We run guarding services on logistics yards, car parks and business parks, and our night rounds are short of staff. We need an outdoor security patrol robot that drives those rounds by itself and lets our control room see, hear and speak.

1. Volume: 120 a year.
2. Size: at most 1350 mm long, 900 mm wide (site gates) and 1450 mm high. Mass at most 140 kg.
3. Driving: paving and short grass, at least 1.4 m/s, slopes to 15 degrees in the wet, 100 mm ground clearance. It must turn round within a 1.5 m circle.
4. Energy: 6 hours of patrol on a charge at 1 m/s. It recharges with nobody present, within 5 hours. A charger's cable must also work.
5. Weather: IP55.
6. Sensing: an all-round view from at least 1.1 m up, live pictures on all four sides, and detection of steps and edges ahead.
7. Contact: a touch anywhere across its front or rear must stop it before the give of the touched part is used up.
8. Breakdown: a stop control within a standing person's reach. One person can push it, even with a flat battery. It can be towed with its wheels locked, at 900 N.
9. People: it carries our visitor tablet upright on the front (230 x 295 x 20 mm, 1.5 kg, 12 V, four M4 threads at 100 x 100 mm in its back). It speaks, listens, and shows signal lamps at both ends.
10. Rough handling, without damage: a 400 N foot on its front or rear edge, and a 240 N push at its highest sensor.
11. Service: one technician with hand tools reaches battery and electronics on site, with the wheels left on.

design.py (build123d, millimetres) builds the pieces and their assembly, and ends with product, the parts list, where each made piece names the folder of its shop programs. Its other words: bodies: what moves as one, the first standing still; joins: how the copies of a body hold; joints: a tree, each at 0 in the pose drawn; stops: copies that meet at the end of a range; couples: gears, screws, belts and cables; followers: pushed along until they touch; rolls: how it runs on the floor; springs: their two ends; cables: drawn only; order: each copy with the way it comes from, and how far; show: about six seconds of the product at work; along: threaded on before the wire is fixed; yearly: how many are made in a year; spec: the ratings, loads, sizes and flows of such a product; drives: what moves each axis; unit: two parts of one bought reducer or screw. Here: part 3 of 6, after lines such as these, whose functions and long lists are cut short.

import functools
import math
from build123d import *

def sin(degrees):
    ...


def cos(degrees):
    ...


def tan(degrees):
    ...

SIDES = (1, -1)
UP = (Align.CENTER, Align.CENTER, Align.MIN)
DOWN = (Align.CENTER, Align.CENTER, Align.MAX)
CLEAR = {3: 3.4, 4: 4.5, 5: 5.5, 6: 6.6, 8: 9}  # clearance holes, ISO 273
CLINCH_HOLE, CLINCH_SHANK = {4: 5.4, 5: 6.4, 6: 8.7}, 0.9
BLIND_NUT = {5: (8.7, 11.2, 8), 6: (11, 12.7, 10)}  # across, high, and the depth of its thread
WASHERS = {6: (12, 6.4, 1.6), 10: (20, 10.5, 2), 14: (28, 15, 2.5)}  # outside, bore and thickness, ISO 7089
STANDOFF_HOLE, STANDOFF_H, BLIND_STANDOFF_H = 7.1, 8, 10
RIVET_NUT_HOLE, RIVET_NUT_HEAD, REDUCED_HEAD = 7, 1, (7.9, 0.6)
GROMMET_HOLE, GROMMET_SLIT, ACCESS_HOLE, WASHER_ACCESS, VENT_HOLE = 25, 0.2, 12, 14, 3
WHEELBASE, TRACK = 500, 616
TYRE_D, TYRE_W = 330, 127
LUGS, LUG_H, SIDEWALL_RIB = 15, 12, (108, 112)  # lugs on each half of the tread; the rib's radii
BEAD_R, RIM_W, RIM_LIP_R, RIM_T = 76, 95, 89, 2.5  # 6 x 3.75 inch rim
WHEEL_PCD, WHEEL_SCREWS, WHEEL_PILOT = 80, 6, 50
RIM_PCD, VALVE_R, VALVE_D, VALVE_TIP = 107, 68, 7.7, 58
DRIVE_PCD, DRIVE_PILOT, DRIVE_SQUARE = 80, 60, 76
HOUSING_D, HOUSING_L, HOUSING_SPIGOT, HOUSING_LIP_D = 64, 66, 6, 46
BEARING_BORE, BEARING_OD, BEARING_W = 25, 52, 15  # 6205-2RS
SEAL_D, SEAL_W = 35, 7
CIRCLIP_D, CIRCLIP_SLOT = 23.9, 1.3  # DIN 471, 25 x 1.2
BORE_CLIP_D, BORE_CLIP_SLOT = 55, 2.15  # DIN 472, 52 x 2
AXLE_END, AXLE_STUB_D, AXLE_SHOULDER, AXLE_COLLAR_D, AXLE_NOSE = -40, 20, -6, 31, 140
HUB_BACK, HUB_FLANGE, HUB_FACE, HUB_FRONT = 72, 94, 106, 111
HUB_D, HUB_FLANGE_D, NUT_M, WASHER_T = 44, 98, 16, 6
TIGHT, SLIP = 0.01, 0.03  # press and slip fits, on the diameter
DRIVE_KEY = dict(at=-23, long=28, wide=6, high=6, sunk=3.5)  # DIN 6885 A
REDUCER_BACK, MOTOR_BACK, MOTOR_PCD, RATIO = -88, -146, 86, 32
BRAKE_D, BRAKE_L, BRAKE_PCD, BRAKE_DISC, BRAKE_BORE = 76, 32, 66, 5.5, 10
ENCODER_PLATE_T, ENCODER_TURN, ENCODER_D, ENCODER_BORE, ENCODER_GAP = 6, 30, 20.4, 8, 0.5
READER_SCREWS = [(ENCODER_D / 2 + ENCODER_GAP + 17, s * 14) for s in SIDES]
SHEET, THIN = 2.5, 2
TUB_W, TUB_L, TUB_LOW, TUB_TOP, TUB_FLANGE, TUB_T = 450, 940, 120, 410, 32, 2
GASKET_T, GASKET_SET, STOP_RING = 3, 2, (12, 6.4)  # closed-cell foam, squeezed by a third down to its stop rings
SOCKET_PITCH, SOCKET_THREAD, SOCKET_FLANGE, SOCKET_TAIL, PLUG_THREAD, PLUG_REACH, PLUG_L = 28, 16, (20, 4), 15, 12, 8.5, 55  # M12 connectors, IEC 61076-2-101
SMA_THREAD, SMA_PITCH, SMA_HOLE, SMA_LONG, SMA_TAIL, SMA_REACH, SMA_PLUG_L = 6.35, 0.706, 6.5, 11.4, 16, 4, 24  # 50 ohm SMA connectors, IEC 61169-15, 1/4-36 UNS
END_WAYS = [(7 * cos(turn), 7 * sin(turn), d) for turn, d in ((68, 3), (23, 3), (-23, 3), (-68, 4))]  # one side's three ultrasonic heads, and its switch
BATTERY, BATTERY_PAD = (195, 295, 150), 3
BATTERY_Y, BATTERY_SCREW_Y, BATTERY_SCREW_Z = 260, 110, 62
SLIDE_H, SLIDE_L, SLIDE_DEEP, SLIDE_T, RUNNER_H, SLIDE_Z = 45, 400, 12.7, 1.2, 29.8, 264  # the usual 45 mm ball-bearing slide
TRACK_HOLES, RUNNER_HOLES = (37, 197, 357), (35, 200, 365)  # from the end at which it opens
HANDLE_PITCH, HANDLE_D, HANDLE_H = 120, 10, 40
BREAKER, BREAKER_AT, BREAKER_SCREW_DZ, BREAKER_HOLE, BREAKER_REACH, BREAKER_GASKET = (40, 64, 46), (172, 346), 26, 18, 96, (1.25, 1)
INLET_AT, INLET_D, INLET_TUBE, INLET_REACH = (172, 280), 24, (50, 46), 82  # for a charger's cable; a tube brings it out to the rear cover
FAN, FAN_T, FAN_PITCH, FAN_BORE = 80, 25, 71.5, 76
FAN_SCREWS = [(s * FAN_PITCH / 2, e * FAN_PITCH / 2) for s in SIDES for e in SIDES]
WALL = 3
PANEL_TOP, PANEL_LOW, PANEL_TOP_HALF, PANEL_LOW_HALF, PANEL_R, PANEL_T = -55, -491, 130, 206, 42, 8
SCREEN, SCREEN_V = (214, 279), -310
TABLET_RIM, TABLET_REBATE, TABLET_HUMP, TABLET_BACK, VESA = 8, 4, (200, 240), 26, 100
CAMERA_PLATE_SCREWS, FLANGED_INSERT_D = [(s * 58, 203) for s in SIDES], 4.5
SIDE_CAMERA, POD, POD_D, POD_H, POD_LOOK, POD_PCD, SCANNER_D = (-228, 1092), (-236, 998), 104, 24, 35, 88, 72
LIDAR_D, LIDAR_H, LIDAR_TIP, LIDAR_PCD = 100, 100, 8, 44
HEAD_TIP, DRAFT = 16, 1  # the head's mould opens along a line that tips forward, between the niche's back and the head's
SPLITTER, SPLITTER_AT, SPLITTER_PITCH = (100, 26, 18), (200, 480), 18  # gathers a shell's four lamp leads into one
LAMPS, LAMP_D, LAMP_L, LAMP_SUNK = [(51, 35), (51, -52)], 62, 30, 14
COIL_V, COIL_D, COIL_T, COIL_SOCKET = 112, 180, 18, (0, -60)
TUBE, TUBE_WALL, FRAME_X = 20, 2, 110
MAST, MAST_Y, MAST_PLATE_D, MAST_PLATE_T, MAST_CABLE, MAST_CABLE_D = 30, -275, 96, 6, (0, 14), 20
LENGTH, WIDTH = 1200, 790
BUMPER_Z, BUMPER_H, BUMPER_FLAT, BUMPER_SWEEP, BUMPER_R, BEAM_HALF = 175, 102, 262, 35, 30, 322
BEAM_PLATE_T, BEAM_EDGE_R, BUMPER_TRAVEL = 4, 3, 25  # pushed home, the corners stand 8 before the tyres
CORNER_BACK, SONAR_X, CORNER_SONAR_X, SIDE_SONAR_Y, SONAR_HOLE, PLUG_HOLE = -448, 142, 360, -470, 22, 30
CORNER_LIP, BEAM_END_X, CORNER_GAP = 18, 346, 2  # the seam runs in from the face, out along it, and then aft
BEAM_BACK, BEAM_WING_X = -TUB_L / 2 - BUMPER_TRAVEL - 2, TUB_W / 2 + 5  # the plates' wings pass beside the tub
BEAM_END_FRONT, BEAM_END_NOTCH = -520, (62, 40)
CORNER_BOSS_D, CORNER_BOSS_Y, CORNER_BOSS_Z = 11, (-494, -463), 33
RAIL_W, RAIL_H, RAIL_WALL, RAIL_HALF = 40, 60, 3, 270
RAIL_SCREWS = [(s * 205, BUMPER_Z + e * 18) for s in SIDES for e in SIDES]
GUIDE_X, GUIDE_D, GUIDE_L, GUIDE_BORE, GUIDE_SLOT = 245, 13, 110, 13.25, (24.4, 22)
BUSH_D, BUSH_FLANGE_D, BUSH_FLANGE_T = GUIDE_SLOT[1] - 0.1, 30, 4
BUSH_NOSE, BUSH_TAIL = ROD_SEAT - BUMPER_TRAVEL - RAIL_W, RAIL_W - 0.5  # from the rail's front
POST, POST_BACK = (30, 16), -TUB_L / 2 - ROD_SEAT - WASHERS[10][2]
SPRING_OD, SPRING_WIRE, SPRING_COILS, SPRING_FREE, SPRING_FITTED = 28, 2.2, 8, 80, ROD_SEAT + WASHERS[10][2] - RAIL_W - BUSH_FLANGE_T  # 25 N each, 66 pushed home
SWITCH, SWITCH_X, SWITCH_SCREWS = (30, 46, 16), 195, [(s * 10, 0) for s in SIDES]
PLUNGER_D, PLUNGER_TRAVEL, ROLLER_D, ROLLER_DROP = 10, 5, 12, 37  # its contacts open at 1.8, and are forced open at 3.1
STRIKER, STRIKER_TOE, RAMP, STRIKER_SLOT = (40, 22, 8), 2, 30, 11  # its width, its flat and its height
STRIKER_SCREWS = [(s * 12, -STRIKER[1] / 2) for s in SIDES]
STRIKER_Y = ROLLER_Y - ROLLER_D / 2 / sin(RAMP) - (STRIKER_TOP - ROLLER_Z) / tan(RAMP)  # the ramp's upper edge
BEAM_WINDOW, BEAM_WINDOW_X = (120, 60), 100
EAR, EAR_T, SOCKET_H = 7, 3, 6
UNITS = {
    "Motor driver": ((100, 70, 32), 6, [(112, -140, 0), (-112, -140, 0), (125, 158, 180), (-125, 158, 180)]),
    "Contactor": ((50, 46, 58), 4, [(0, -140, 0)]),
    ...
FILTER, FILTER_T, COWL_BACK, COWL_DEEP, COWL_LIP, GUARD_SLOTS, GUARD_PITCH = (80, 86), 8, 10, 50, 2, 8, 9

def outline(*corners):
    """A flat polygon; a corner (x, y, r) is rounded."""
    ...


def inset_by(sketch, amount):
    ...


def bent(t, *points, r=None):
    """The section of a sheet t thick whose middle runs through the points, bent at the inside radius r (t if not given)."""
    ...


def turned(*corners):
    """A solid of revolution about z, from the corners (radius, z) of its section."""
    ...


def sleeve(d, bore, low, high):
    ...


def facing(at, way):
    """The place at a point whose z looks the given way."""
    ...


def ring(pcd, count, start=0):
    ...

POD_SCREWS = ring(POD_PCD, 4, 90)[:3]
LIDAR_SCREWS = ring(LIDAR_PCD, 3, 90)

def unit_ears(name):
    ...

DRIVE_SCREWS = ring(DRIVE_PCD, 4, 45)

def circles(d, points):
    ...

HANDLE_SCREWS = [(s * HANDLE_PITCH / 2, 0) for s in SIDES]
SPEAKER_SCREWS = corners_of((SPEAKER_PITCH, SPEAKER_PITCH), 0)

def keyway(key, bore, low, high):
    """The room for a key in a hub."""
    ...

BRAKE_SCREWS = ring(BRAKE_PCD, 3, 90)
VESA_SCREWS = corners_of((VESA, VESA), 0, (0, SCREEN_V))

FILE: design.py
# Bumpers


def bumper_y(x):
    """The bumper's face, seen from above."""
    return -LENGTH / 2 + max(abs(x) - BUMPER_FLAT, 0) * tan(BUMPER_SWEEP)


def make_beam_face():
    """Folded strip between the beam's two plates."""
    bend_x, end = BUMPER_FLAT - SHEET / 2 * tan(BUMPER_SWEEP / 2), (BEAM_HALF - SHEET / 2 * sin(BUMPER_SWEEP), bumper_y(BEAM_HALF) + SHEET / 2 * cos(BUMPER_SWEEP))
    y = bumper_y(0) + SHEET / 2
    with BuildPart() as face:
        with BuildSketch():
            add(bent(SHEET, (-end[0], end[1]), (-bend_x, y), (bend_x, y), end, r=BUMPER_R - SHEET))
        extrude(amount=BUMPER_H / 2 - BEAM_PLATE_T, both=True)
        with BuildSketch(Plane.XZ.offset(LENGTH / 2)):
            Circle(PLUG_HOLE / 2)
            with GridLocations(2 * SONAR_X, 0, 2, 1):
                Circle(SONAR_HOLE / 2)
        extrude(amount=-SHEET, mode=Mode.SUBTRACT)
    return face.part


def corner_seam(gap=0):
    """The beam's end seen from above, or the corner's rim, which stands the gap off it."""
    xs = (BEAM_HALF + gap, BEAM_END_X + gap)
    return [(xs[0], bumper_y(xs[0])), *[(x, bumper_y(x) + CORNER_LIP - gap / cos(BUMPER_SWEEP)) for x in xs], (xs[1], CORNER_BACK)]


def beam_plan():
    half = [(BUMPER_FLAT, bumper_y(0), BUMPER_R), *corner_seam(), (BEAM_WING_X, CORNER_BACK, 5), (BEAM_WING_X, BEAM_BACK, 2)]
    return outline(*half, *[(-x, *rest) for x, *rest in reversed(half)])


def beam_plate(plan):
    with BuildPart() as plate:
        extrude(plan, BEAM_PLATE_T)
        fillet(plate.faces().sort_by(Axis.Z)[-1].outer_wire().edges().filter_by(lambda e: e.center().Y < bumper_y(BEAM_HALF)), BEAM_EDGE_R)
    return plate.part


def make_beam_top():
    return beam_plate(beam_plan())


def beam_floor_plan():
    """Its windows drain the beam and open the sonars' plugs to a hand."""
    with BuildSketch() as plan:
        add(beam_plan())
        with Locations(*[(s * SWITCH_X + u, STRIKER_Y + v) for s in SIDES for u, v in STRIKER_SCREWS]):
            SlotOverall(STRIKER_SLOT, CLEAR[5], rotation=90, mode=Mode.SUBTRACT)
        with Locations(*[(s * BEAM_WINDOW_X, bumper_y(0) + 20 + BEAM_WINDOW[1] / 2) for s in SIDES]):
            RectangleRounded(*BEAM_WINDOW, 10, mode=Mode.SUBTRACT)
    return plan.sketch


def make_beam_floor():
    return beam_plate(beam_floor_plan())


def corner_sonars():
    return [facing((CORNER_SONAR_X, bumper_y(CORNER_SONAR_X), 0), (sin(BUMPER_SWEEP), -cos(BUMPER_SWEEP), 0)), facing((WIDTH / 2, SIDE_SONAR_Y, 0), (1, 0, 0))]


CORNER_RIM, POST_H = BEAM_HALF + CORNER_GAP, BUMPER_H - 2 * BEAM_PLATE_T
CORNER_SCREWS = [(y, e * CORNER_BOSS_Z) for y in CORNER_BOSS_Y for e in SIDES]
CORNER_BOSSES, CORNER_INSERT_HOLE = [facing((BEAM_END_X, *at), (1, 0, 0)) for at in CORNER_SCREWS], (6, 12)


def make_beam_end():
    """Welded between the plates' wings."""
    with BuildPart() as end:
        with BuildSketch():
            with Locations(((BEAM_END_FRONT + CORNER_BACK) / 2, 0)):
                Rectangle(CORNER_BACK - BEAM_END_FRONT, POST_H)
            with Locations((BEAM_END_FRONT, 0)):
                RectangleRounded(2 * BEAM_END_NOTCH[0], BEAM_END_NOTCH[1], 10, mode=Mode.SUBTRACT)
            add(circles(CLEAR[5], CORNER_SCREWS), mode=Mode.SUBTRACT)
        extrude(amount=BEAM_PLATE_T)
    return end.part


def corner_inboard():
    """All that lies inboard of the corner's rim."""
    front, *lip, back = corner_seam(CORNER_GAP)
    with BuildPart() as room:
        extrude(outline((0, -LENGTH), (front[0], -LENGTH), *lip, (back[0], 0), (0, 0)), BUMPER_H, both=True)
    return room.part


def corner_body(inset):
    """The corner as a full body, drafted toward its outer end."""
    shrink, start = (WIDTH / 2 - CORNER_RIM) * tan(DRAFT), CORNER_RIM - 10
    with BuildPart() as body:
        with BuildSketch():
            add(inset_by(outline((start, bumper_y(start)), (WIDTH / 2, bumper_y(WIDTH / 2), 15), (WIDTH / 2, CORNER_BACK - shrink, 6), (start, CORNER_BACK + 10 * tan(DRAFT))), inset))
        extrude(amount=BUMPER_H, both=True)
        with BuildSketch(Plane.XZ):
            add(outline(*[(x, e * (BUMPER_H / 2 - inset - (x - CORNER_RIM) * tan(DRAFT))) for x, e in ((0, -1), (WIDTH, -1), (WIDTH, 1), (0, 1))]))
        extrude(amount=LENGTH, mode=Mode.INTERSECT)
        fillet(body.edges().filter_by(lambda e: abs(e.center().Z) > 1 and e.center().X > CORNER_RIM), BEAM_EDGE_R + 1 - inset)
        split(bisect_by=Plane.YZ.offset(CORNER_RIM))
    return body.part


@functools.cache
def corner_moulding():
    """Alike above and below z = 0, so one piece serves all four corners; it leaves a two-part mould along x."""
    rim, deep = BEAM_END_X + CORNER_GAP, WIDTH / 2 - BEAM_END_X
    grow = deep * tan(DRAFT / 2)
    with BuildPart() as inside:  # two shelves, which tie the bosses to the walls
        with BuildSketch(Plane.XZ):
            with Locations(*[(0, e * CORNER_BOSS_Z) for e in SIDES]):
                add(outline((rim + 1, -0.7), (WIDTH / 2, -0.7 - grow), (WIDTH / 2, 0.7 + grow), (rim + 1, 0.7)))
        extrude(amount=LENGTH)
        with Locations(*CORNER_BOSSES):
            Cone(CORNER_BOSS_D / 2, CORNER_BOSS_D / 2 + grow, deep, align=UP)
        add(corner_body(1), mode=Mode.INTERSECT)
        with Locations(*CORNER_BOSSES):
            Cone(2.9, 2.4, deep - WALL, align=UP, mode=Mode.SUBTRACT)
    with BuildPart() as corner:
        add(corner_body(0))
        add(corner_body(WALL), mode=Mode.SUBTRACT)
        add(corner_inboard(), mode=Mode.SUBTRACT)
        add(inside.part)
        with Locations(corner_sonars()[1]):
            Hole(SONAR_HOLE / 2, 2 * WALL)
    return corner.part


def make_bumper_corner():
    with BuildPart() as corner:
        add(corner_moulding())
        with Locations(corner_sonars()[0]):
            Hole(SONAR_HOLE / 2, 2 * WALL)
        with Locations(*CORNER_BOSSES):  # drilled out for M5 inserts
            Cylinder(CORNER_INSERT_HOLE[0] / 2, CORNER_INSERT_HOLE[1], align=UP, mode=Mode.SUBTRACT)
    return corner.part


def rail_holes():
    """Each hole's mouth, the way it is drilled, its diameter and its depth"""
    front, back, fore, aft = -RAIL_W / 2, RAIL_W / 2, (0, -1, 0), (0, 1, 0)
    holes = [((x, y, z - BUMPER_Z), way, d, RAIL_WALL) for x, z in RAIL_SCREWS for y, way, d in ((back, fore, CLEAR[6]), (front, aft, ACCESS_HOLE))]
    holes += [((0, back, 0), fore, GROMMET_HOLE + 7, RAIL_WALL), ((0, front, 0), aft, GROMMET_HOLE, RAIL_WALL)]
    return holes + [((s * SWITCH_X + u, front, v), aft, RIVET_NUT_HOLE, RAIL_WALL) for s in SIDES for u, v in SWITCH_SCREWS]


def make_bumper_rail():
    with BuildPart() as tube:
        with BuildSketch(Plane.YZ):
            Rectangle(RAIL_W, RAIL_H)
            Rectangle(RAIL_W - 2 * RAIL_WALL, RAIL_H - 2 * RAIL_WALL, mode=Mode.SUBTRACT)
        extrude(amount=RAIL_HALF, both=True)
        with BuildSketch(Plane.XZ):
            with GridLocations(2 * GUIDE_X, 0, 2, 1):
                SlotOverall(*GUIDE_SLOT)
        extrude(amount=RAIL_W, both=True, mode=Mode.SUBTRACT)
        for mouth, way, d, deep in rail_holes():
            with Locations(facing(mouth, way)):
                Cylinder(d / 2, deep, align=UP, mode=Mode.SUBTRACT)
    return tube.part


def make_beam_post():
    """Stands between the beam's plates and takes a guide rod"""
    with BuildPart() as post:
        Box(*POST, POST_H)
        with Locations(facing((0, 0, 0), (0, 1, 0))):
            Hole(10 / 2)  # M10
    return post.part


def guide_block_section():
    """Its outside from the nose back; z = 0 is the flange's seat on the rail."""
    bush, flange = BUSH_D / 2, BUSH_FLANGE_D / 2
    return [(bush - 1, BUSH_NOSE), (bush, BUSH_NOSE - 1), (bush, BUSH_FLANGE_T), (flange, BUSH_FLANGE_T), (flange, 0), (bush, 0), (bush, 1 - BUSH_TAIL), (bush - 1, -BUSH_TAIL)]


def make_guide_block():
    """A long bush through both walls of the rail. It holds its rod level but swivels in the slots, so that a push at one corner can't jam the beam;
    its nose carries the spring and ends the stroke."""
    bore = GUIDE_BORE / 2
    return turned(*guide_block_section(), (bore + 1, -BUSH_TAIL), (bore, 1 - BUSH_TAIL), (bore, BUSH_NOSE))


def striker_section():
    """Seen from the side, from under the ramp's upper edge."""
    _, flat, high = STRIKER
    toe = (high - STRIKER_TOE) / tan(RAMP)
    return [(-flat, 0), (toe, 0), (toe, STRIKER_TOE), (0, high), (-flat, high)]


def make_striker():
    """Its ramp drives a switch's plunger in, which forces the contacts open."""
    with BuildPart() as striker:
        with BuildSketch(Plane.YZ):
            add(outline(*striker_section()))
        extrude(amount=STRIKER[0] / 2, both=True)
        with Locations(*STRIKER_SCREWS):
            Hole(5 / 2)  # M5
    return striker.part


def make_bumper_spring():
    return sleeve(SPRING_OD, SPRING_OD - 2 * SPRING_WIRE, 0, SPRING_FITTED)


# Bought parts of the drive


def rounded_square(side, low, high, r=6):
    with BuildPart() as block:
        with BuildSketch(Plane.XY.offset(low)):
            RectangleRounded(side, side, r)
        extrude(amount=high - low)
    return block.part


def pins(d, points, low, high):
    with BuildPart() as bars:
        with Locations(*[(x, y, low) for x, y in points]):
            Cylinder(d / 2, high - low, align=UP)
    return bars.part


MOTOR_SCREWS = ring(MOTOR_PCD, 4, 45)

MOTOR_SHAFT_D, MOTOR_SHAFT_END, MOTOR_FLANGE_T, MOTOR_PILOT = 14, REDUCER_BACK + 25, 8, 50
MOTOR_KEY, BRAKE_KEY = dict(wide=5, high=5, sunk=3), dict(wide=3, high=3, sunk=1.8)
STATOR = (MOTOR_BACK + 13, REDUCER_BACK - 11)
MOTOR_SOCKETS = [(s * 12, DRIVE_SQUARE / 2 + 6, MOTOR_BACK + 24) for s in SIDES]
ENCODER_AT = BRAKE_L + ENCODER_PLATE_T


def make_reducer_housing():
    face = -TUB_T
    with BuildPart() as housing:
        add(rounded_square(DRIVE_SQUARE, face - 22, face))
        add(sleeve(DRIVE_SQUARE - 2, 0, REDUCER_BACK, face))
        add(rounded_square(DRIVE_SQUARE, REDUCER_BACK, REDUCER_BACK + 14))
        for d, low, high in ((DRIVE_PILOT, -HOUSING_SPIGOT - 0.5, face), (40.1, -28, face), (62, -70, -28), (24.1, REDUCER_BACK, -70), (MOTOR_PILOT, REDUCER_BACK, REDUCER_BACK + 4)):
            add(sleeve(d, 0, low, high), mode=Mode.SUBTRACT)
        add(pins(8, DRIVE_SCREWS, face - 20, face), mode=Mode.SUBTRACT)
        add(pins(5, MOTOR_SCREWS, REDUCER_BACK, REDUCER_BACK + 12), mode=Mode.SUBTRACT)
    return housing.part


def make_reducer_output():
    mouth = -HOUSING_SPIGOT - 1
    with BuildPart() as carrier:
        add(turned((AXLE_STUB_D / 2 + 0.5, mouth), (20, mouth), (20, -28.1), (30, -28.1), (30, -55), (0, -55), (0, AXLE_END - 2), (AXLE_STUB_D / 2, AXLE_END - 2), (AXLE_STUB_D / 2, mouth - 0.5)))
        add(keyway(DRIVE_KEY, AXLE_STUB_D, AXLE_END, mouth), mode=Mode.SUBTRACT)
    return carrier.part


def make_reducer_input():
    with BuildPart() as sun:
        add(turned((0, -55.1), (29, -55.1), (29, -69.9), (12, -69.9), (12, -84), (MOTOR_SHAFT_D / 2, -84), (MOTOR_SHAFT_D / 2, MOTOR_SHAFT_END + 1), (0, MOTOR_SHAFT_END + 1)))
        add(keyway(MOTOR_KEY, MOTOR_SHAFT_D, -84, MOTOR_SHAFT_END), mode=Mode.SUBTRACT)
    return sun.part


def make_motor_case():
    with BuildPart() as case:
        add(rounded_square(DRIVE_SQUARE, REDUCER_BACK - MOTOR_FLANGE_T, REDUCER_BACK))
        add(sleeve(DRIVE_SQUARE, 0, MOTOR_BACK, REDUCER_BACK))
        add(sleeve(MOTOR_PILOT - SLIP, 0, REDUCER_BACK, REDUCER_BACK + 3))
        with Locations((0, *MOTOR_SOCKETS[0][1:])):  # terminal box, with a keyed socket at each end
            Box(24, 18, 24)
        with Locations(*MOTOR_SOCKETS):
            Box(6, 10, 14, mode=Mode.SUBTRACT)
        add(sleeve(68, 0, STATOR[0] - 1, STATOR[1] + 1), mode=Mode.SUBTRACT)
        add(sleeve(15.1, 0, MOTOR_BACK, REDUCER_BACK + 3), mode=Mode.SUBTRACT)
        add(pins(CLEAR[5], MOTOR_SCREWS, REDUCER_BACK - MOTOR_FLANGE_T, REDUCER_BACK), mode=Mode.SUBTRACT)
        add(pins(4, BRAKE_SCREWS, MOTOR_BACK, MOTOR_BACK + 11), mode=Mode.SUBTRACT)
    return case.part


def make_motor_stator():
    with BuildPart() as stator:
        with BuildSketch(Plane.XY.offset(STATOR[0])):
            Circle(34)
            Circle(20.5, mode=Mode.SUBTRACT)
            with PolarLocations(22, 12):
                Rectangle(16, 2, mode=Mode.SUBTRACT)
        extrude(amount=STATOR[1] - STATOR[0])
    return stator.part


def make_motor_rotor():
    """Magnets and shaft, with the keys that it is sold with."""
    tail = MOTOR_BACK - ENCODER_AT - 18
    with BuildPart() as rotor:
        for d, low, high in ((40, *STATOR), (22, STATOR[0] - 0.9, STATOR[1] + 0.9), (15, MOTOR_BACK + 0.1, REDUCER_BACK + 3), (MOTOR_SHAFT_D - SLIP, REDUCER_BACK, MOTOR_SHAFT_END),
                             (BRAKE_BORE - SLIP, MOTOR_BACK - ENCODER_AT, MOTOR_BACK + 1), (ENCODER_BORE - SLIP, tail, MOTOR_BACK)):
            add(sleeve(d, 0, low, high))
        for key, d, low, high in ((MOTOR_KEY, MOTOR_SHAFT_D, MOTOR_SHAFT_END - 20, MOTOR_SHAFT_END - 2), (BRAKE_KEY, BRAKE_BORE, MOTOR_BACK - 13, MOTOR_BACK - 1)):
            with Locations((d / 2 - key["sunk"], 0, low)):
                Box(key["high"], key["wide"] - SLIP, high - low, align=(Align.MIN, Align.CENTER, Align.MIN))
    return rotor.part


BRAKE_LEAD = (BRAKE_D / 2 * cos(150), BRAKE_D / 2 * sin(150), 20)


def make_brake_body():
    with BuildPart() as body:
        add(sleeve(BRAKE_D, 19, BRAKE_DISC + 4.15, BRAKE_L))
        add(pins(7, BRAKE_SCREWS, 0, BRAKE_L))
        add(pins(4.3, BRAKE_SCREWS, 0, BRAKE_L), mode=Mode.SUBTRACT)
    return body.part


def make_brake_plate():
    with BuildPart() as plate:
        add(sleeve(BRAKE_D - 1, 19, BRAKE_DISC, BRAKE_DISC + 4))
        add(pins(7.4, BRAKE_SCREWS, 0, BRAKE_L), mode=Mode.SUBTRACT)
    return plate.part


def make_brake_disc():
    with BuildPart() as disc:
        add(sleeve(57, BRAKE_BORE, 0, BRAKE_DISC))
        add(sleeve(18, BRAKE_BORE, 0, 14))
        add(keyway(BRAKE_KEY, BRAKE_BORE, 0, 14), mode=Mode.SUBTRACT)
    return disc.part


READER_FACE = ENCODER_D / 2 + ENCODER_GAP


def make_encoder_reader():
    with BuildPart() as reader:
        with Locations((READER_FACE, 0, 0)):
            Box(25, 35, 10, align=(Align.MIN, Align.CENTER, Align.MIN))
        fillet(reader.edges().filter_by(Axis.Z), 1.5)
        with Locations(*[(x, y, 10) for x, y in READER_SCREWS]):
            CounterBoreHole(CLEAR[3] / 2, 2.9, 3)
    return reader.part


def make_encoder_ring():
    with BuildPart() as disc:
        add(sleeve(ENCODER_D, ENCODER_BORE, 0, 10))
        add(sleeve(15, ENCODER_BORE, 0, 18))
        with Locations(facing((0, 0, 14), (1, 0, 0))):
            Cylinder(1.5, 8, align=UP, mode=Mode.SUBTRACT)
    return disc.part


def make_bearing_ring(inner):
    return sleeve(33.6, BEARING_BORE, 0, BEARING_W) if inner else sleeve(BEARING_OD, 33.8, 0, BEARING_W)


def make_shaft_seal():
    """Its back lies on z = 0, the open side looks up."""
    lip, rim, w = SEAL_D / 2, BEARING_OD / 2, SEAL_W
    return turned((rim - 0.6, 0), (rim, 0.7), (rim, w - 0.7), (rim - 0.6, w), (rim - 2, w), (rim - 2.4, 2), (lip + 2.4, 2), (lip + 2.4, w - 0.5), (lip + 1.6, w - 0.5),
                  (lip, 5), (lip + 1.4, 2), (lip + 1.4, 1.3), (lip, 0.7), (lip, 0.3), (lip + 1.5, 0))


def make_circlip():
    groove = CIRCLIP_D / 2
    with BuildPart() as clip:
        with BuildSketch():
            with Locations((0, 0.6)):
                Circle(groove + 2.4)
            with Locations((-4.1, -groove - 1.4), (4.1, -groove - 1.4)):
                Circle(2.4)
                Circle(1, mode=Mode.SUBTRACT)
            Circle(groove, mode=Mode.SUBTRACT)
            Rectangle(4.2, 2 * groove, align=(Align.CENTER, Align.MAX), mode=Mode.SUBTRACT)
        extrude(amount=1.2)
    return clip.part


def make_bore_circlip():
    groove = BORE_CLIP_D / 2
    with BuildPart() as clip:
        with BuildSketch():
            Circle(groove)
            with Locations((0, -1)):
                Circle(groove - 3.7, mode=Mode.SUBTRACT)
            with Locations((-8, 5 - groove), (8, 5 - groove)):
                Circle(3.2)
                Circle(1.25, mode=Mode.SUBTRACT)
            Rectangle(10, 2 * groove, align=(Align.CENTER, Align.MAX), mode=Mode.SUBTRACT)
        extrude(amount=2)
    return clip.part


def make_key(key):
    with BuildPart() as bar:
        with BuildSketch():
            SlotOverall(key["long"], key["wide"])
        extrude(amount=key["high"])
        chamfer(bar.edges().filter_by(Plane.XY), 0.3)
    return bar.part


# Bought electrics and sensors


def sockets(name):
    """The mouths of a unit's sockets: a row along its -y edge, then one along +y."""
    (long, wide, high), count, _ = UNITS[name]
    row = count // 2
    return [((k - (row - 1) / 2) * long / row, e * (wide / 2 - 8), high + SOCKET_H) for e in (-1, 1) for k in range(row)]


def make_unit(name):
    """A cased unit on a base plate with ears"""
    (long, wide, high), _, _ = UNITS[name]
    with BuildPart() as unit:
        with BuildSketch():
            RectangleRounded(long + 2 * EAR + 12, wide, 3)
            add(circles(CLEAR[4], unit_ears(name)), mode=Mode.SUBTRACT)
        extrude(amount=EAR_T)
        Box(long, wide, high, align=UP)
        if wide > 60:  # cooling fins
            with Locations((0, 0, high)):
                with GridLocations(0, 8, 1, int((wide - 32) / 8)):
                    Box(long, 5, 8, align=DOWN, mode=Mode.SUBTRACT)
        with Locations(*sockets(name)):
            Box(14, 12, SOCKET_H, align=DOWN)
        with BuildSketch(*[Plane(mouth) for mouth in sockets(name)]):
            add(outline((-5.5, -4.5), (5.5, -4.5), (5.5, 2), (3, 4.5), (-5.5, 4.5)))  # the cut corner keys the plug
        extrude(amount=-3, mode=Mode.SUBTRACT)
    return unit.part


BATTERY_TERMINALS = [(x, -BATTERY[1] / 2 - 12, z) for x, z in ((45, 100), (-45, 100), (-70, 120))]  # plus, minus and CAN


def battery_screws(inset=0):
    return [facing((s * (BATTERY[0] / 2 + inset), e * BATTERY_SCREW_Y, BATTERY_SCREW_Z - THIN), (s, 0, 0)) for s in SIDES for e in SIDES]


def make_battery():
    with BuildPart() as battery:
        Box(*BATTERY, align=UP)
        fillet(battery.edges().filter_by(Axis.Y), 4)
        with Locations(*battery_screws(BATTERY_PAD)):
            Cylinder(7, BATTERY_PAD, align=DOWN)
            Hole(3, 12)
        with Locations(*[facing(at, (0, -1, 0)) for at in BATTERY_TERMINALS]):  # keyed sockets
            Cylinder(11, 12, align=DOWN)
            Hole(7, 4)
    return battery.part


def slide_balls(play):
    """The two rows of balls beside the runner, as bars."""
    with BuildPart() as rows:
        with Locations(*[(-SLIDE_L / 2, s * (RUNNER_H / 2 + 1), 7.6) for s in SIDES]):
            Cylinder(1.75 + play, SLIDE_L, rotation=(0, 90, 0))
    return rows.part


def make_slide_track():
    """The fixed and the middle rail as one."""
    with BuildPart() as track:
        Box(SLIDE_L, SLIDE_H, SLIDE_DEEP - 1.5, align=(Align.MAX, Align.CENTER, Align.MIN))
        with Locations((0, 0, SLIDE_T)):
            Box(2 * SLIDE_L, RUNNER_H + 0.2, SLIDE_DEEP, align=UP, mode=Mode.SUBTRACT)
        add(slide_balls(0.05), mode=Mode.SUBTRACT)
        add(pins(CLEAR[4], [(-back, 0) for back in TRACK_HOLES], 0, SLIDE_T), mode=Mode.SUBTRACT)
    return track.part


def make_slide_runner():
    """Placed like its track."""
    with BuildPart() as runner:
        with Locations((-SLIDE_L / 2, 0, SLIDE_DEEP)):
            Box(SLIDE_L, RUNNER_H, 7.5, align=DOWN)
        with Locations((-SLIDE_L / 2, 0, SLIDE_DEEP - SLIDE_T)):
            Box(SLIDE_L, RUNNER_H - 2 * SLIDE_T, 7.5, align=DOWN, mode=Mode.SUBTRACT)
        add(slide_balls(0))
        add(pins(CLEAR[4], [(-back, 0) for back in RUNNER_HOLES], 0, SLIDE_DEEP), mode=Mode.SUBTRACT)
    return runner.part


def make_drawer_handle():
    reach, half = HANDLE_H - HANDLE_D / 2, HANDLE_PITCH / 2
    with BuildPart() as handle:
        with BuildLine(Plane.XZ):
            FilletPolyline((-half, 0), (-half, reach), (half, reach), (half, 0), radius=15)
        with BuildSketch():
            with Locations((-half, 0)):
                Circle(HANDLE_D / 2)
        sweep()
        add(pins(5, HANDLE_SCREWS, 0, 10), mode=Mode.SUBTRACT)  # M5
    return handle.part


def make_tow_eye():
    """DIN 580 M8"""
    with BuildPart() as eye:
        add(turned((0, -13), (3.3, -13), (4, -12.3), (4, 0), (10, 0), (10, 2.7), (2.5, 6), (0, 6)))
        with Locations((0, 0, 18)):
            Torus(14, 4, rotation=(90, 0, 0))
    return eye.part


INLET_L = 22


def make_charge_inlet():
    """With its cap on"""
    return turned((0, -INLET_L), (INLET_D / 2, -INLET_L), (INLET_D / 2, 0), (16, 0), (16, 3), (14, 3), (14, 20, 2), (0, 20))


def make_charge_inlet_nut():
    return hexagon(30, INLET_D, -SHEET - 5, -SHEET)


BREAKER_TERMINALS = [(x, y, -BREAKER[2] - 6) for x, y in ((0, 20), (10, -20), (-10, -20))]  # battery, which both poles share; load; chargers
BREAKER_SCREWS = [(0, e * BREAKER_SCREW_DZ) for e in SIDES]


def make_breaker():
    """Its face lies on z = 0"""
    with BuildPart() as breaker:
        Box(*BREAKER, align=DOWN)
        add(sleeve(BREAKER_HOLE - 1, 0, 0, 8))
        add(sleeve(10.1, 0, -20, 8), mode=Mode.SUBTRACT)
        add(pins(12, [at[:2] for at in BREAKER_TERMINALS], BREAKER_TERMINALS[0][2], -BREAKER[2]))
        add(pins(4, BREAKER_SCREWS, -9, 0), mode=Mode.SUBTRACT)
    return breaker.part


def make_breaker_shaft():
    """Ends just behind the rear cover, in the 7 mm square of a cabinet key"""
    with BuildPart() as shaft:
        add(sleeve(10, 0, -20, BREAKER_REACH - 12))
        with Locations((0, 0, BREAKER_REACH)):
            Box(7, 7, 12, align=DOWN)
    return shaft.part


def make_breaker_gasket():
    """Drawn at its free thickness"""
    with BuildPart() as seal:
        with BuildSketch():
            Rectangle(*BREAKER[:2])
            Circle((BREAKER_HOLE - 1) / 2, mode=Mode.SUBTRACT)
            add(circles(4, BREAKER_SCREWS), mode=Mode.SUBTRACT)
        extrude(amount=BREAKER_GASKET[0])
    return seal.part


def make_fan_frame():
    """It blows toward -z"""
    with BuildPart() as frame:
        add(rounded_square(FAN, 0, FAN_T, 3.5))
        add(sleeve(FAN_BORE, 0, 0, FAN_T), mode=Mode.SUBTRACT)
        add(sleeve(35, 0, 0, 3))
        with PolarLocations(0, 2, angular_range=180):
            Box(FAN - 2, 4, 3, align=UP)
        add(pins(4.3, FAN_SCREWS, 0, FAN_T), mode=Mode.SUBTRACT)
    return frame.part


def make_fan_rotor():
    with BuildPart() as rotor:
        add(sleeve(35, 0, 3, FAN_T - 0.5))
        with PolarLocations(25, 7):
            with Locations((0, 0, 14)):
                Box(22, 22, 1.2, rotation=(45, 0, 0))
    return rotor.part


def make_filter_foam():
    with BuildPart() as pad:
        Box(*FILTER, FILTER_T, align=UP)
    return pad.part


def make_speaker():
    """Its flange lies on z = 0, the magnet below"""
    with BuildPart() as speaker:
        add(rounded_square(78, 0, 2, 8))
        add(turned((0, -34), (22, -34), (22, -18), (35, -2), (35, 2), (0, 2)))
        add(turned((0, -8), (9, -12), (31, 2), (0, 2)), mode=Mode.SUBTRACT)
        add(pins(CLEAR[3], SPEAKER_SCREWS, 0, 2), mode=Mode.SUBTRACT)
    return speaker.part


COIL_MOUTH, COIL_PLUG_AXIS, COIL_PLUG_ARM = 8, 11, 28


def keyed_stem(play, deep):
    """A plug's stem with its flat, under z = 0; with play, its socket."""
    with BuildPart() as stem:
        with BuildSketch():
            Circle(7 + play)
            with Locations((0, 5.5 + play)):
                Rectangle(14, 4, align=(Align.CENTER, Align.MIN), mode=Mode.SUBTRACT)
        extrude(amount=-deep)
    return stem.part


def make_charging_coil():
    with BuildPart() as coil:
        add(turned((0, 0), (COIL_D / 2, 0), (COIL_D / 2, COIL_T, 4), (0, COIL_T)))
        with Locations((*COIL_SOCKET, COIL_T + COIL_MOUTH)):
            Cylinder(12, COIL_MOUTH, align=DOWN)
            add(keyed_stem(0.1, COIL_MOUTH), mode=Mode.SUBTRACT)
    return coil.part


def make_coil_plug():
    """Angled, and latched in the coil's socket."""
    with BuildPart() as plug:
        add(keyed_stem(0, COIL_MOUTH - 1))
        add(turned((0, 0), (11, 0), (11, 2 * COIL_PLUG_AXIS, 4), (0, 2 * COIL_PLUG_AXIS)))
        with Locations(facing((0, 0, COIL_PLUG_AXIS), (0, -1, 0))):
            Cylinder(8, COIL_PLUG_ARM, align=UP)
    return plug.part


def make_lid_socket():
    """Its flange, with an O-ring under it, lies on z = 0. The sockets are coded by their use, so that no plug enters a wrong one, and are drawn alike"""
    (across, face), shank, mate, floor = SOCKET_FLANGE, SOCKET_THREAD / 2, PLUG_THREAD / 2, SOCKET_FLANGE[1] - PLUG_REACH - 0.5
    with BuildPart() as socket:
        add(turned((0, -SOCKET_TAIL), (shank - 0.5, -SOCKET_TAIL), (shank, 0.5 - SOCKET_TAIL), (shank, 0), (across / 2, 0), (across / 2, face), (mate, face), (mate, floor),
                   (4.2, floor), (4.2, face - 0.5), (0, face - 0.5)))
        with Locations((0, 4.2, floor)):  # keyway
            Box(0.9, 0.8, PLUG_REACH + 1, align=UP, mode=Mode.SUBTRACT)
    return socket.part


def make_lid_socket_nut():
    return hexagon(19, SOCKET_THREAD, -SHEET - 3, -SHEET)


def make_lid_plug():
    """Its threaded ring's end lies on z = 0"""
    with BuildPart() as plug:
        add(turned((4.35, 0), (PLUG_THREAD / 2 - 0.4, 0), (PLUG_THREAD / 2, 0.4), (PLUG_THREAD / 2, PLUG_REACH), (10, PLUG_REACH), (10, 14), (9.5, 14), (9.5, PLUG_L - 10),
                   (8.5, PLUG_L - 10), (8.5, PLUG_L), (0, PLUG_L), (0, PLUG_REACH + 0.5), (4.35, PLUG_REACH + 0.5)))
        with Locations((0, 4.35, 0.4)):  # key
            Box(0.7, 0.6, PLUG_REACH + 0.5, align=UP)
    return plug.part


def make_aerial_socket():
    """Its flange, with an O-ring in its face, lies under the lid on z = 0"""
    with BuildPart() as socket:
        add(turned((0, -SMA_TAIL), (3.25, -SMA_TAIL), (3.25, -2), (SMA_THREAD / 2, -2), (SMA_THREAD / 2, SMA_LONG), (2.3, SMA_LONG), (2.3, SMA_LONG - 1.9), (0, SMA_LONG - 1.9)))
        add(hexagon(11, 0, -2, 0))
    return socket.part


def make_aerial_socket_nut():
    return hexagon(8, SMA_THREAD, SHEET, SHEET + 2)


def make_aerial_plug():
    """Its coupling nut's end lies on z = 0"""
    with BuildPart() as plug:
        add(hexagon(8, SMA_THREAD, 0, 8))
        add(turned((0, SMA_REACH - 1.9), (2.25, SMA_REACH - 1.9), (2.25, SMA_REACH), (3.25, SMA_REACH), (3.25, SMA_PLUG_L), (0, SMA_PLUG_L)))
    return plug.part


SPLITTER_SOCKETS = [((k - 2) * SPLITTER_PITCH, 0, SPLITTER[2]) for k in range(5)]


def make_lamp_splitter():
    with BuildPart() as splitter:
        with BuildSketch():
            RectangleRounded(*SPLITTER[:2], 5)
        extrude(amount=SPLITTER[2])
        with Locations(*SPLITTER_SOCKETS):
            add(keyed_stem(0, 3), mode=Mode.SUBTRACT)
    return splitter.part


TABLET_SOCKETS = [(x, SCREEN_V + 95, -TABLET_BACK) for x in (0, 24)]  # USB and 12 V
TABLET_FACE = -PANEL_T + TABLET_REBATE - GASKET_SET


def make_tablet():
    """Placed like the screen panel."""
    with BuildPart() as tablet:
        for size, r, front, back in (([s + 2 * TABLET_RIM for s in SCREEN], 6, TABLET_FACE, -10), (TABLET_HUMP, 12, -10, -TABLET_BACK)):
            with BuildSketch(Plane.XY.offset(front)):
                with Locations((0, SCREEN_V)):
                    RectangleRounded(*size, r)
            extrude(amount=back - front)
        add(pins(4, VESA_SCREWS, -TABLET_BACK, 8 - TABLET_BACK), mode=Mode.SUBTRACT)  # VESA 100, M4
        with Locations(*TABLET_SOCKETS):
            Box(12, 9, 6, mode=Mode.SUBTRACT)
    return tablet.part


def make_tablet_glass():
    with BuildPart() as glass:
        with BuildSketch(Plane.XY.offset(TABLET_FACE)):
            with Locations((0, SCREEN_V)):
                RectangleRounded(*SCREEN, 3)
        extrude(amount=-TABLET_FACE - 1)
    return glass.part


CAMERA_L, CAMERA_NOSE, CAMERA_SIDE = 22, 18, 32
CAMERA_SOCKET = (0, -CAMERA_SIDE / 2, -WALL - 14)  # in its underside, so that the plug lies along the wall


def make_camera():
    """Its nose stands through a wall whose outside is z = 0."""
    with BuildPart() as camera:
        add(rounded_square(CAMERA_SIDE, -WALL - CAMERA_L, -WALL, 4))
        add(turned((0, -WALL), (CAMERA_NOSE / 2, -WALL), (CAMERA_NOSE / 2, 5), (6.5, 5), (5, 3.5), (4, 5.5, 4), (0, 6)))
        with Locations(CAMERA_SOCKET):
            Box(12, 6, 9, mode=Mode.SUBTRACT)
    return camera.part


def make_camera_ring():
    return turned((CAMERA_NOSE / 2, 0), (12, 0), (12, 3), (11, 4), (CAMERA_NOSE / 2, 4))


def make_drop_scanner():
    """Placed like its pod; its flange lies inside the head's wall."""
    with BuildPart() as scanner:
        add(turned((0, -WALL - 3), (POD_D / 2 - 2, -WALL - 3), (POD_D / 2 - 2, -WALL), (SCANNER_D / 2, -WALL), (SCANNER_D / 2, POD_H - WALL - 1, 3), (0, POD_H - WALL - 1)))
        add(rounded_square(54, -28, -WALL - 3))
        add(pins(CLEAR[4], POD_SCREWS, -WALL - 3, -WALL), mode=Mode.SUBTRACT)
        with Locations((0, 0, -28)):
            Box(12, 9, 6, mode=Mode.SUBTRACT)
    return scanner.part


LIDAR_BASE_H, LIDAR_CAP_H, LIDAR_GROOVES, LIDAR_PAD = 22, 14, (4, 8, 12, 16), 44


def make_lidar_base():
    """With the stator of its motor."""
    with BuildPart() as grooves:
        add(sleeve(LIDAR_D + 2, LIDAR_D - 3, 0, 2))
        Box(LIDAR_PAD, LIDAR_D, 10, align=(Align.CENTER, Align.MAX, Align.CENTER), mode=Mode.SUBTRACT)
    with BuildPart() as base:
        add(turned((0, 0), (LIDAR_D / 2 - 1, 0), (LIDAR_D / 2, 1), (LIDAR_D / 2, LIDAR_BASE_H), (LIDAR_D / 2 - 5, LIDAR_BASE_H), (LIDAR_D / 2 - 5, 14), (10.05, 14), (10.05, 6), (0, 6)))
        for low in LIDAR_GROOVES:  # cooling ribs, which leave a plain pad at the front
            add(grooves.part.moved(Location((0, 0, low))), mode=Mode.SUBTRACT)
        add(pins(5, LIDAR_SCREWS, 0, 11), mode=Mode.SUBTRACT)
        Box(12, 9, 6, mode=Mode.SUBTRACT)
    return base.part


def make_lidar_window():
    return sleeve(LIDAR_D - 2, LIDAR_D - 8, LIDAR_BASE_H, LIDAR_H - LIDAR_CAP_H)


def make_lidar_ring():
    return sleeve(LIDAR_D, LIDAR_D - 10, LIDAR_H - LIDAR_CAP_H, LIDAR_H - 4)


def make_lidar_cap():
    return turned((0, LIDAR_H - 4), (LIDAR_D / 2 - 1, LIDAR_H - 4), (LIDAR_D / 2 - 2, LIDAR_H, 2), (0, LIDAR_H))


def make_lidar_rotor():
    """The optics on their spindle"""
    with BuildPart() as rotor:
        add(turned((0, 6), (10, 6), (10, 15), (42, 15), (42, 22), (0, 22)))
        with Locations((0, 8, 22)):
            Box(56, 44, LIDAR_H - 26.1, align=UP)
        with Locations(*[facing((s * 14, 0, 54), (0, -1, 0)) for s in SIDES]):
            Cylinder(12, 32, align=UP)
    return rotor.part


LAMP_STUD = 12


def make_lamp():
    """Its face lies on z = 0; the reflector is sunk into it."""
    return turned((0, -LAMP_L - LAMP_STUD), (6, -LAMP_L - LAMP_STUD), (6, -LAMP_L), (LAMP_D / 2, -LAMP_L), (LAMP_D / 2, 0), (21, 0), (16, -12), (6, -18), (4, -12), (0, -12))


def make_lamp_ring():
    return turned((24, 0), (LAMP_D / 2 - 2, 0), (LAMP_D / 2 - 2, 3, 1.5), (24, 3, 1.5))


def make_lamp_lens():
    return turned((0, 0), (22.5, 0), (22.5, 2), (12, 8, 30), (0, 8))


SONAR_L = 20


def make_sonar_sleeve():
    """Pushed into a hole whose mouth is z = 0, until its barb springs out behind the wall."""
    hole = SONAR_HOLE / 2
    return turned((8, -8), (hole - 1, -8), (hole + 0.8, -WALL - 0.5), (hole + 0.1, -WALL), (hole + 0.1, 0), (13, 0), (13, 1), (12, 2), (9, 2), (8, 0.5))


def make_sonar():
    return turned((0, -SONAR_L), (8, -SONAR_L), (8, 0.5), (6.5, 0.5), (6, -0.3), (0, -0.3))


def make_hole_plug():
    with BuildPart() as plug:
        bore, shank = PLUG_HOLE / 2 - 1.4, PLUG_HOLE / 2 - 0.05
        add(turned((0, 0), (bore, 0), (bore, -10), (shank - 0.5, -10), (shank + 0.55, -SHEET - 1), (shank, -SHEET), (shank, 0), (17.5, 0), (17.5, 1.2), (16, 1.5), (0, 1.5)))
        with Locations((0, 0, -1)):
            with PolarLocations(0, 3, angular_range=180):
                Box(2 * PLUG_HOLE, 2.5, 10, align=DOWN, mode=Mode.SUBTRACT)
    return plug.part


DOCK_CAMERA_L = 30


def make_docking_camera():
    return turned((0, -DOCK_CAMERA_L), (PLUG_HOLE / 2 - 0.2, -DOCK_CAMERA_L), (PLUG_HOLE / 2 - 0.2, 0), (17.5, 0), (17.5, 1), (16, 2), (9, 2), (6, 0), (4, 1.5, 3), (0, 1.5))


def make_docking_camera_nut():
    return hexagon(36, PLUG_HOLE - 0.4, -SHEET - 5, -SHEET)


def make_stop_body():
    return turned((0, -13), (11, -13), (11, 0), (14.75, 0), (14.75, 11, 1.2), (9.2, 11), (9.2, 5), (0, 5))


def make_stop_head():
    return turned((0, 10), (9, 10), (9, 20), (20, 20, 1.5), (20, 39, 9.5), (0, 39))


def make_stop_nut():
    return sleeve(29, 22, -WALL - 6, -WALL)


def make_stop_contacts():
    with BuildPart() as contacts:
        add(rounded_square(29.5, -19, -13, 2))
        with Locations((0, 0, -19)):
            with GridLocations(10, 0, 2, 1):
                Box(9.7, 38, 28, align=DOWN)
    return contacts.part


def make_key_switch():
    """Frees the brakes for pushing."""
    with BuildPart() as switch:
        add(turned((0, -13), (11, -13), (11, 0), (14.75, 0), (14.75, 9, 1.2), (9.5, 9), (9.5, 10), (0, 10)))
        with Locations((0, 0, 10)):
            Box(2, 8, 15, align=DOWN, mode=Mode.SUBTRACT)
    return switch.part


AERIAL = (110, 26, 8)


def make_aerial():
    with BuildPart() as blade:
        with BuildSketch():
            RectangleRounded(*AERIAL[:2], 6)
        extrude(amount=AERIAL[2])
    return blade.part


def make_microphone():
    """A capsule in its boot"""
    return sleeve(16, 0, -4.5, 0)


def make_switch():
    """Its back lies on z = 0, the plunger points to -y"""
    with BuildPart() as body:
        Box(*SWITCH, align=UP)
        fillet(body.edges().filter_by(Axis.Y), 2)
        add(pins(5.1, SWITCH_SCREWS, 0, SWITCH[2]), mode=Mode.SUBTRACT)
        with Locations(facing((0, -SWITCH[1] / 2, SWITCH[2] / 2), (0, 1, 0))):
            Cylinder(PLUNGER_D / 2 + 0.05, 20, align=UP, mode=Mode.SUBTRACT)
    return body.part


def make_switch_plunger():
    """Placed like its switch; its roller is drawn fast in it"""
    with BuildPart() as plunger:
        with Locations((0, -ROLLER_DROP, SWITCH[2] / 2)):
            Cylinder(ROLLER_D / 2, 4, rotation=(0, 90, 0))
            Cylinder(PLUNGER_D / 2, 28, rotation=(-90, 0, 0), align=UP)
    return plunger.part


# Standard parts

SOCKET_HEADS = {3: (5.5, 3, 2.5), 4: (7, 4, 3), 5: (8.5, 5, 4), 6: (10, 6, 5), 8: (13, 8, 6)}  # across, high, key
BUTTON_HEADS = {3: (5.7, 1.65, 2), 4: (7.6, 2.2, 2.5), 5: (9.5, 2.75, 3), 6: (10.5, 3.3, 4)}
NUTS = {"ISO10511 M3": (5.5, 2.4, 4), "ISO10511 M4": (7, 3.2, 5), "ISO7040 M8": (13, 6.8, 9.2), "ISO7040 M16": (24, 14.8, 19.6), "ISO4035 M12": (18, 6, 6)}  # across flats, hexagon, in all


def hexagon(across, bore, low, high):
    with BuildPart() as bar:
        with BuildSketch(Plane.XY.offset(low)):
            RegularPolygon(across / 2, 6, major_radius=False)
            if bore:
                Circle(bore / 2, mode=Mode.SUBTRACT)
        extrude(amount=high - low)
    return bar.part


def make_standard(name):
    """A screw, nut, washer, standoff or insert by its standard name; a screw bears on z = 0."""
    kind, size = name.split()
    d, long = (*map(float, size.lstrip("M").split("x")), 0)[:2]
    shank = [(0, -long), (d / 2 - 0.5, -long), (d / 2, 0.5 - long), (d / 2, 0)]
    with BuildPart() as part:
        if kind in ("ISO4762", "ISO7380"):
            across, high, key = (SOCKET_HEADS if kind == "ISO4762" else BUTTON_HEADS)[d]
            crown = [(across / 2, 0.9 * high), (0.45 * across, high)] if kind == "ISO4762" else [(across / 2, 0.15 * high), (0.43 * across, 0.55 * high), (0.25 * across, high)]
            add(turned(*shank, (across / 2, 0), *crown, (0, high)))
            add(hexagon(key, 0, 0.45 * high, high), mode=Mode.SUBTRACT)
        elif kind == "TAPPING":
            add(turned((0, -long), (0.3, -long), (d / 2, 2.3 - long), (d / 2, 0), (2.75, 0), (2.75, 1.4), (1.8, 2.4), (0, 2.4)))
            with Locations(Location((0, 0, 2.4)), Location((0, 0, 2.4), (0, 0, 90))):
                Box(3, 0.6, 2.4, mode=Mode.SUBTRACT)
        elif kind == "ISO4026":
            add(turned(*shank, (0, 0)))
            add(hexagon(1.5, 0, -1.5, 0), mode=Mode.SUBTRACT)
        elif name in NUTS:
            across, body, high = NUTS[name]
            add(hexagon(across, d, 0, body))
            add(sleeve(0.9 * across, d, 0, high))
        elif kind == "ISO7089":
            outside, bore, thick = WASHERS[d]
            add(sleeve(outside, bore, 0, thick))
        elif kind == "CLINCH":
            add(sleeve(CLINCH_HOLE[d] + 2.5, d, 0, 2))
            add(sleeve(CLINCH_HOLE[d], d, -CLINCH_SHANK, 0))
        else:
            outside, bore, low, high = {"STANDOFF": (STANDOFF_HOLE, d, 0, long), "INSERT": (d + 1, d, -long, 0)}[kind]
            add(sleeve(outside, bore, low, high))
    return part.part


def make_blind_nut(d):
    """Self-clinching, and closed at its end, so that no water follows the screw."""
    across, high, deep = BLIND_NUT[d]
    shank, floor = CLINCH_HOLE[d] / 2, deep - CLINCH_SHANK
    return turned((0, high), (across / 2, high), (across / 2, 0), (shank, 0), (shank, -CLINCH_SHANK), (d / 2, -CLINCH_SHANK), (d / 2, floor), (0, floor))


def make_flanged_insert():
    """M3; its flange lies behind the wall, on z = 0."""
    return turned((1.5, -WALL), (FLANGED_INSERT_D / 2, -WALL), (FLANGED_INSERT_D / 2, 0), (4, 0), (4, 3), (1.5, 3))


def make_blind_standoff():
    return turned((0, 0), (STANDOFF_HOLE / 2, 0), (STANDOFF_HOLE / 2, BLIND_STANDOFF_H), (2, BLIND_STANDOFF_H), (2, 2), (0, 2))


def make_rivet_nut():
    return turned((2.8, RIVET_NUT_HEAD), (5, RIVET_NUT_HEAD), (5, 0), (RIVET_NUT_HOLE / 2, 0), (RIVET_NUT_HOLE / 2, -11.6), (3.1, -12), (2.5, -12), (2.5, -6.5), (2.8, -6.5))


def make_reduced_rivet_nut():
    across, high = REDUCED_HEAD
    return turned((2.8, high), (across / 2, high), (across / 2, 0), (RIVET_NUT_HOLE / 2, 0), (RIVET_NUT_HOLE / 2, -11.6), (3.1, -12), (2.5, -12), (2.5, -6.5), (2.8, -6.5))


def make_flange_bolt(long):
    """DIN 6921 M6."""
    with BuildPart() as bolt:
        add(turned((0, -long), (2.3, -long), (3, 1 - long), (3, 0), (7.1, 0), (7.1, 1.1), (4.9, 2), (0, 2)))
        add(hexagon(10, 0, 0, 6.6))
    return bolt.part


def make_stop_ring():
    return sleeve(*STOP_RING, 0, GASKET_SET)


def make_hub_washer():
    return sleeve(40, NUT_M + 1, 0, WASHER_T)


def slit(at, turn, long):
    """The cut through which a cable is laid into its grommet from the side, with its plugs on."""
    with BuildPart() as cut:
        with Locations(Location(at, (0, 0, turn))):
            Box(long, GROMMET_SLIT, 4 * TUBE, align=(Align.MIN, Align.CENTER, Align.CENTER))
    return cut.part


def make_grommet(d, panel, ways=()):
    """Open, or closed and pierced for each of its cables (x, y, diameter), which it seals and grips."""
    bore, hole, flange = 0 if ways else d / 2 - 2.5, d / 2, d / 2 + 2.5
    with BuildPart() as grommet:
        add(turned((bore, 2), (flange, 2, 0.8), (flange, 0), (hole, 0), (hole, -panel), (flange - 1, -panel), (hole, -panel - 2), (bore, -panel - 2)))
        for x, y, cable_d in ways or [(0, 0, bore)]:
            add(pins(cable_d, [(x, y)], -panel - 2, 2), mode=Mode.SUBTRACT)
            add(slit((x, y, 0), math.degrees(math.atan2(y, x)), d), mode=Mode.SUBTRACT)
    return grommet.part


def make_bearer_grommet():
    """Its sleeve lines the hole in the tube's upper wall too."""
    with BuildPart() as grommet:
        add(make_grommet(MAST_CABLE_D, TUBE_WALL))
        add(sleeve(MAST_CABLE_D - 1, MAST_CABLE_D - 5, -TUBE - 5, -TUBE_WALL - 2))
        add(slit((0, 0, 0), 0, MAST_CABLE_D), mode=Mode.SUBTRACT)
    return grommet.part


NOSE_WAYS = [(s * x, y, d) for s in SIDES for x, y, d in END_WAYS]
TAIL_WAYS = [*NOSE_WAYS, (0, 0, 4.5)]
SPEAKER_WAYS = [(0, 0, 4)]


def make_guide_rod():
    """A shoulder screw; its shoulder ends at z = 0."""
    with BuildPart() as rod:
        add(turned((0, -16), (4.1, -16), (5, -15.1), (5, -3), (4, -3), (4, 0), (GUIDE_D / 2 - 0.2, 0), (GUIDE_D / 2, 0.2), (GUIDE_D / 2, GUIDE_L), (9, GUIDE_L),
                   (9, GUIDE_L + 8.3), (8.3, GUIDE_L + 9), (0, GUIDE_L + 9)))
        add(hexagon(6, 0, GUIDE_L + 4, GUIDE_L + 9), mode=Mode.SUBTRACT)
    return rod.part


# Wheels


def tyre_section():
    """Half of the carcass, from the bead to the crown."""
    crown, wall = TYRE_D / 2 - LUG_H, TYRE_W / 2 - 2
    return [(BEAD_R, RIM_W / 2), (RIM_LIP_R + 1, RIM_W / 2), (RIM_LIP_R + 16, wall, 20), (crown - 17, wall, 24), (crown, 20, 60)]

def both_halves(half):
    return [*half, *[(r, -z, *rest) for r, z, *rest in reversed(half)]]


def tyre_room(gap):
    crown = TYRE_D / 2 - LUG_H - 7 - gap
    bead, wall = RIM_W / 2 - 8 - gap, TYRE_W / 2 - 9 - gap
    return [(BEAD_R + gap, bead), (RIM_LIP_R + 3 + gap, bead), (RIM_LIP_R + 22 + gap, wall), (crown - 20, wall), (crown - 8, 40 - gap), (crown, 18)]


def make_tyre():
    crown = TYRE_D / 2
    with BuildPart() as lug:  # one bar of the chevron, from the middle to the shoulder
        with BuildSketch(Plane.YZ.offset(crown - 52)):
            add(outline((-36, -5), (-20, -9), (24, 44), (30, 70), (12, 70), (7, 48)))
        extrude(amount=60)
        Cylinder(crown, TYRE_W, mode=Mode.INTERSECT)
        for drop, z, slope, turn in ((11, TYRE_W / 2 - 10, 18, 4), (24, TYRE_W / 2, 52, 7)):
            split(bisect_by=Plane(((crown - drop) * cos(turn), (crown - drop) * sin(turn), z), z_dir=(-cos(slope) * cos(turn), -cos(slope) * sin(turn), -sin(slope))))
    other = mirror(lug.part, Plane.XY).rotate(Axis.Z, 180 / LUGS)
    with BuildPart() as tyre:
        add(turned(*both_halves(tyre_section())))
        add(sleeve(2 * SIDEWALL_RIB[1], 2 * SIDEWALL_RIB[0], 0.5 - TYRE_W / 2, TYRE_W / 2 - 0.5))
        with PolarLocations(0, LUGS):
            add(lug.part)
            add(other)
        add(turned(*both_halves([(BEAD_R - 1, tyre_room(0)[0][1]), *tyre_room(0)[1:]])), mode=Mode.SUBTRACT)
    return tyre.part


def make_inner_tube():
    """Blown up, so that it lies on tyre and rim"""
    with BuildPart() as tube:
        add(turned(*both_halves(tyre_room(0))))
        add(turned(*both_halves(tyre_room(1.5))), mode=Mode.SUBTRACT)
    return tube.part


RIM_JOINT = TUB_W / 2 + HUB_FACE + RIM_T - TRACK / 2  # where the two halves meet, from the tyre's middle
RIM_WELL, RIM_SCREWS = 11, ring(RIM_PCD, WHEEL_SCREWS, 180 / WHEEL_SCREWS)
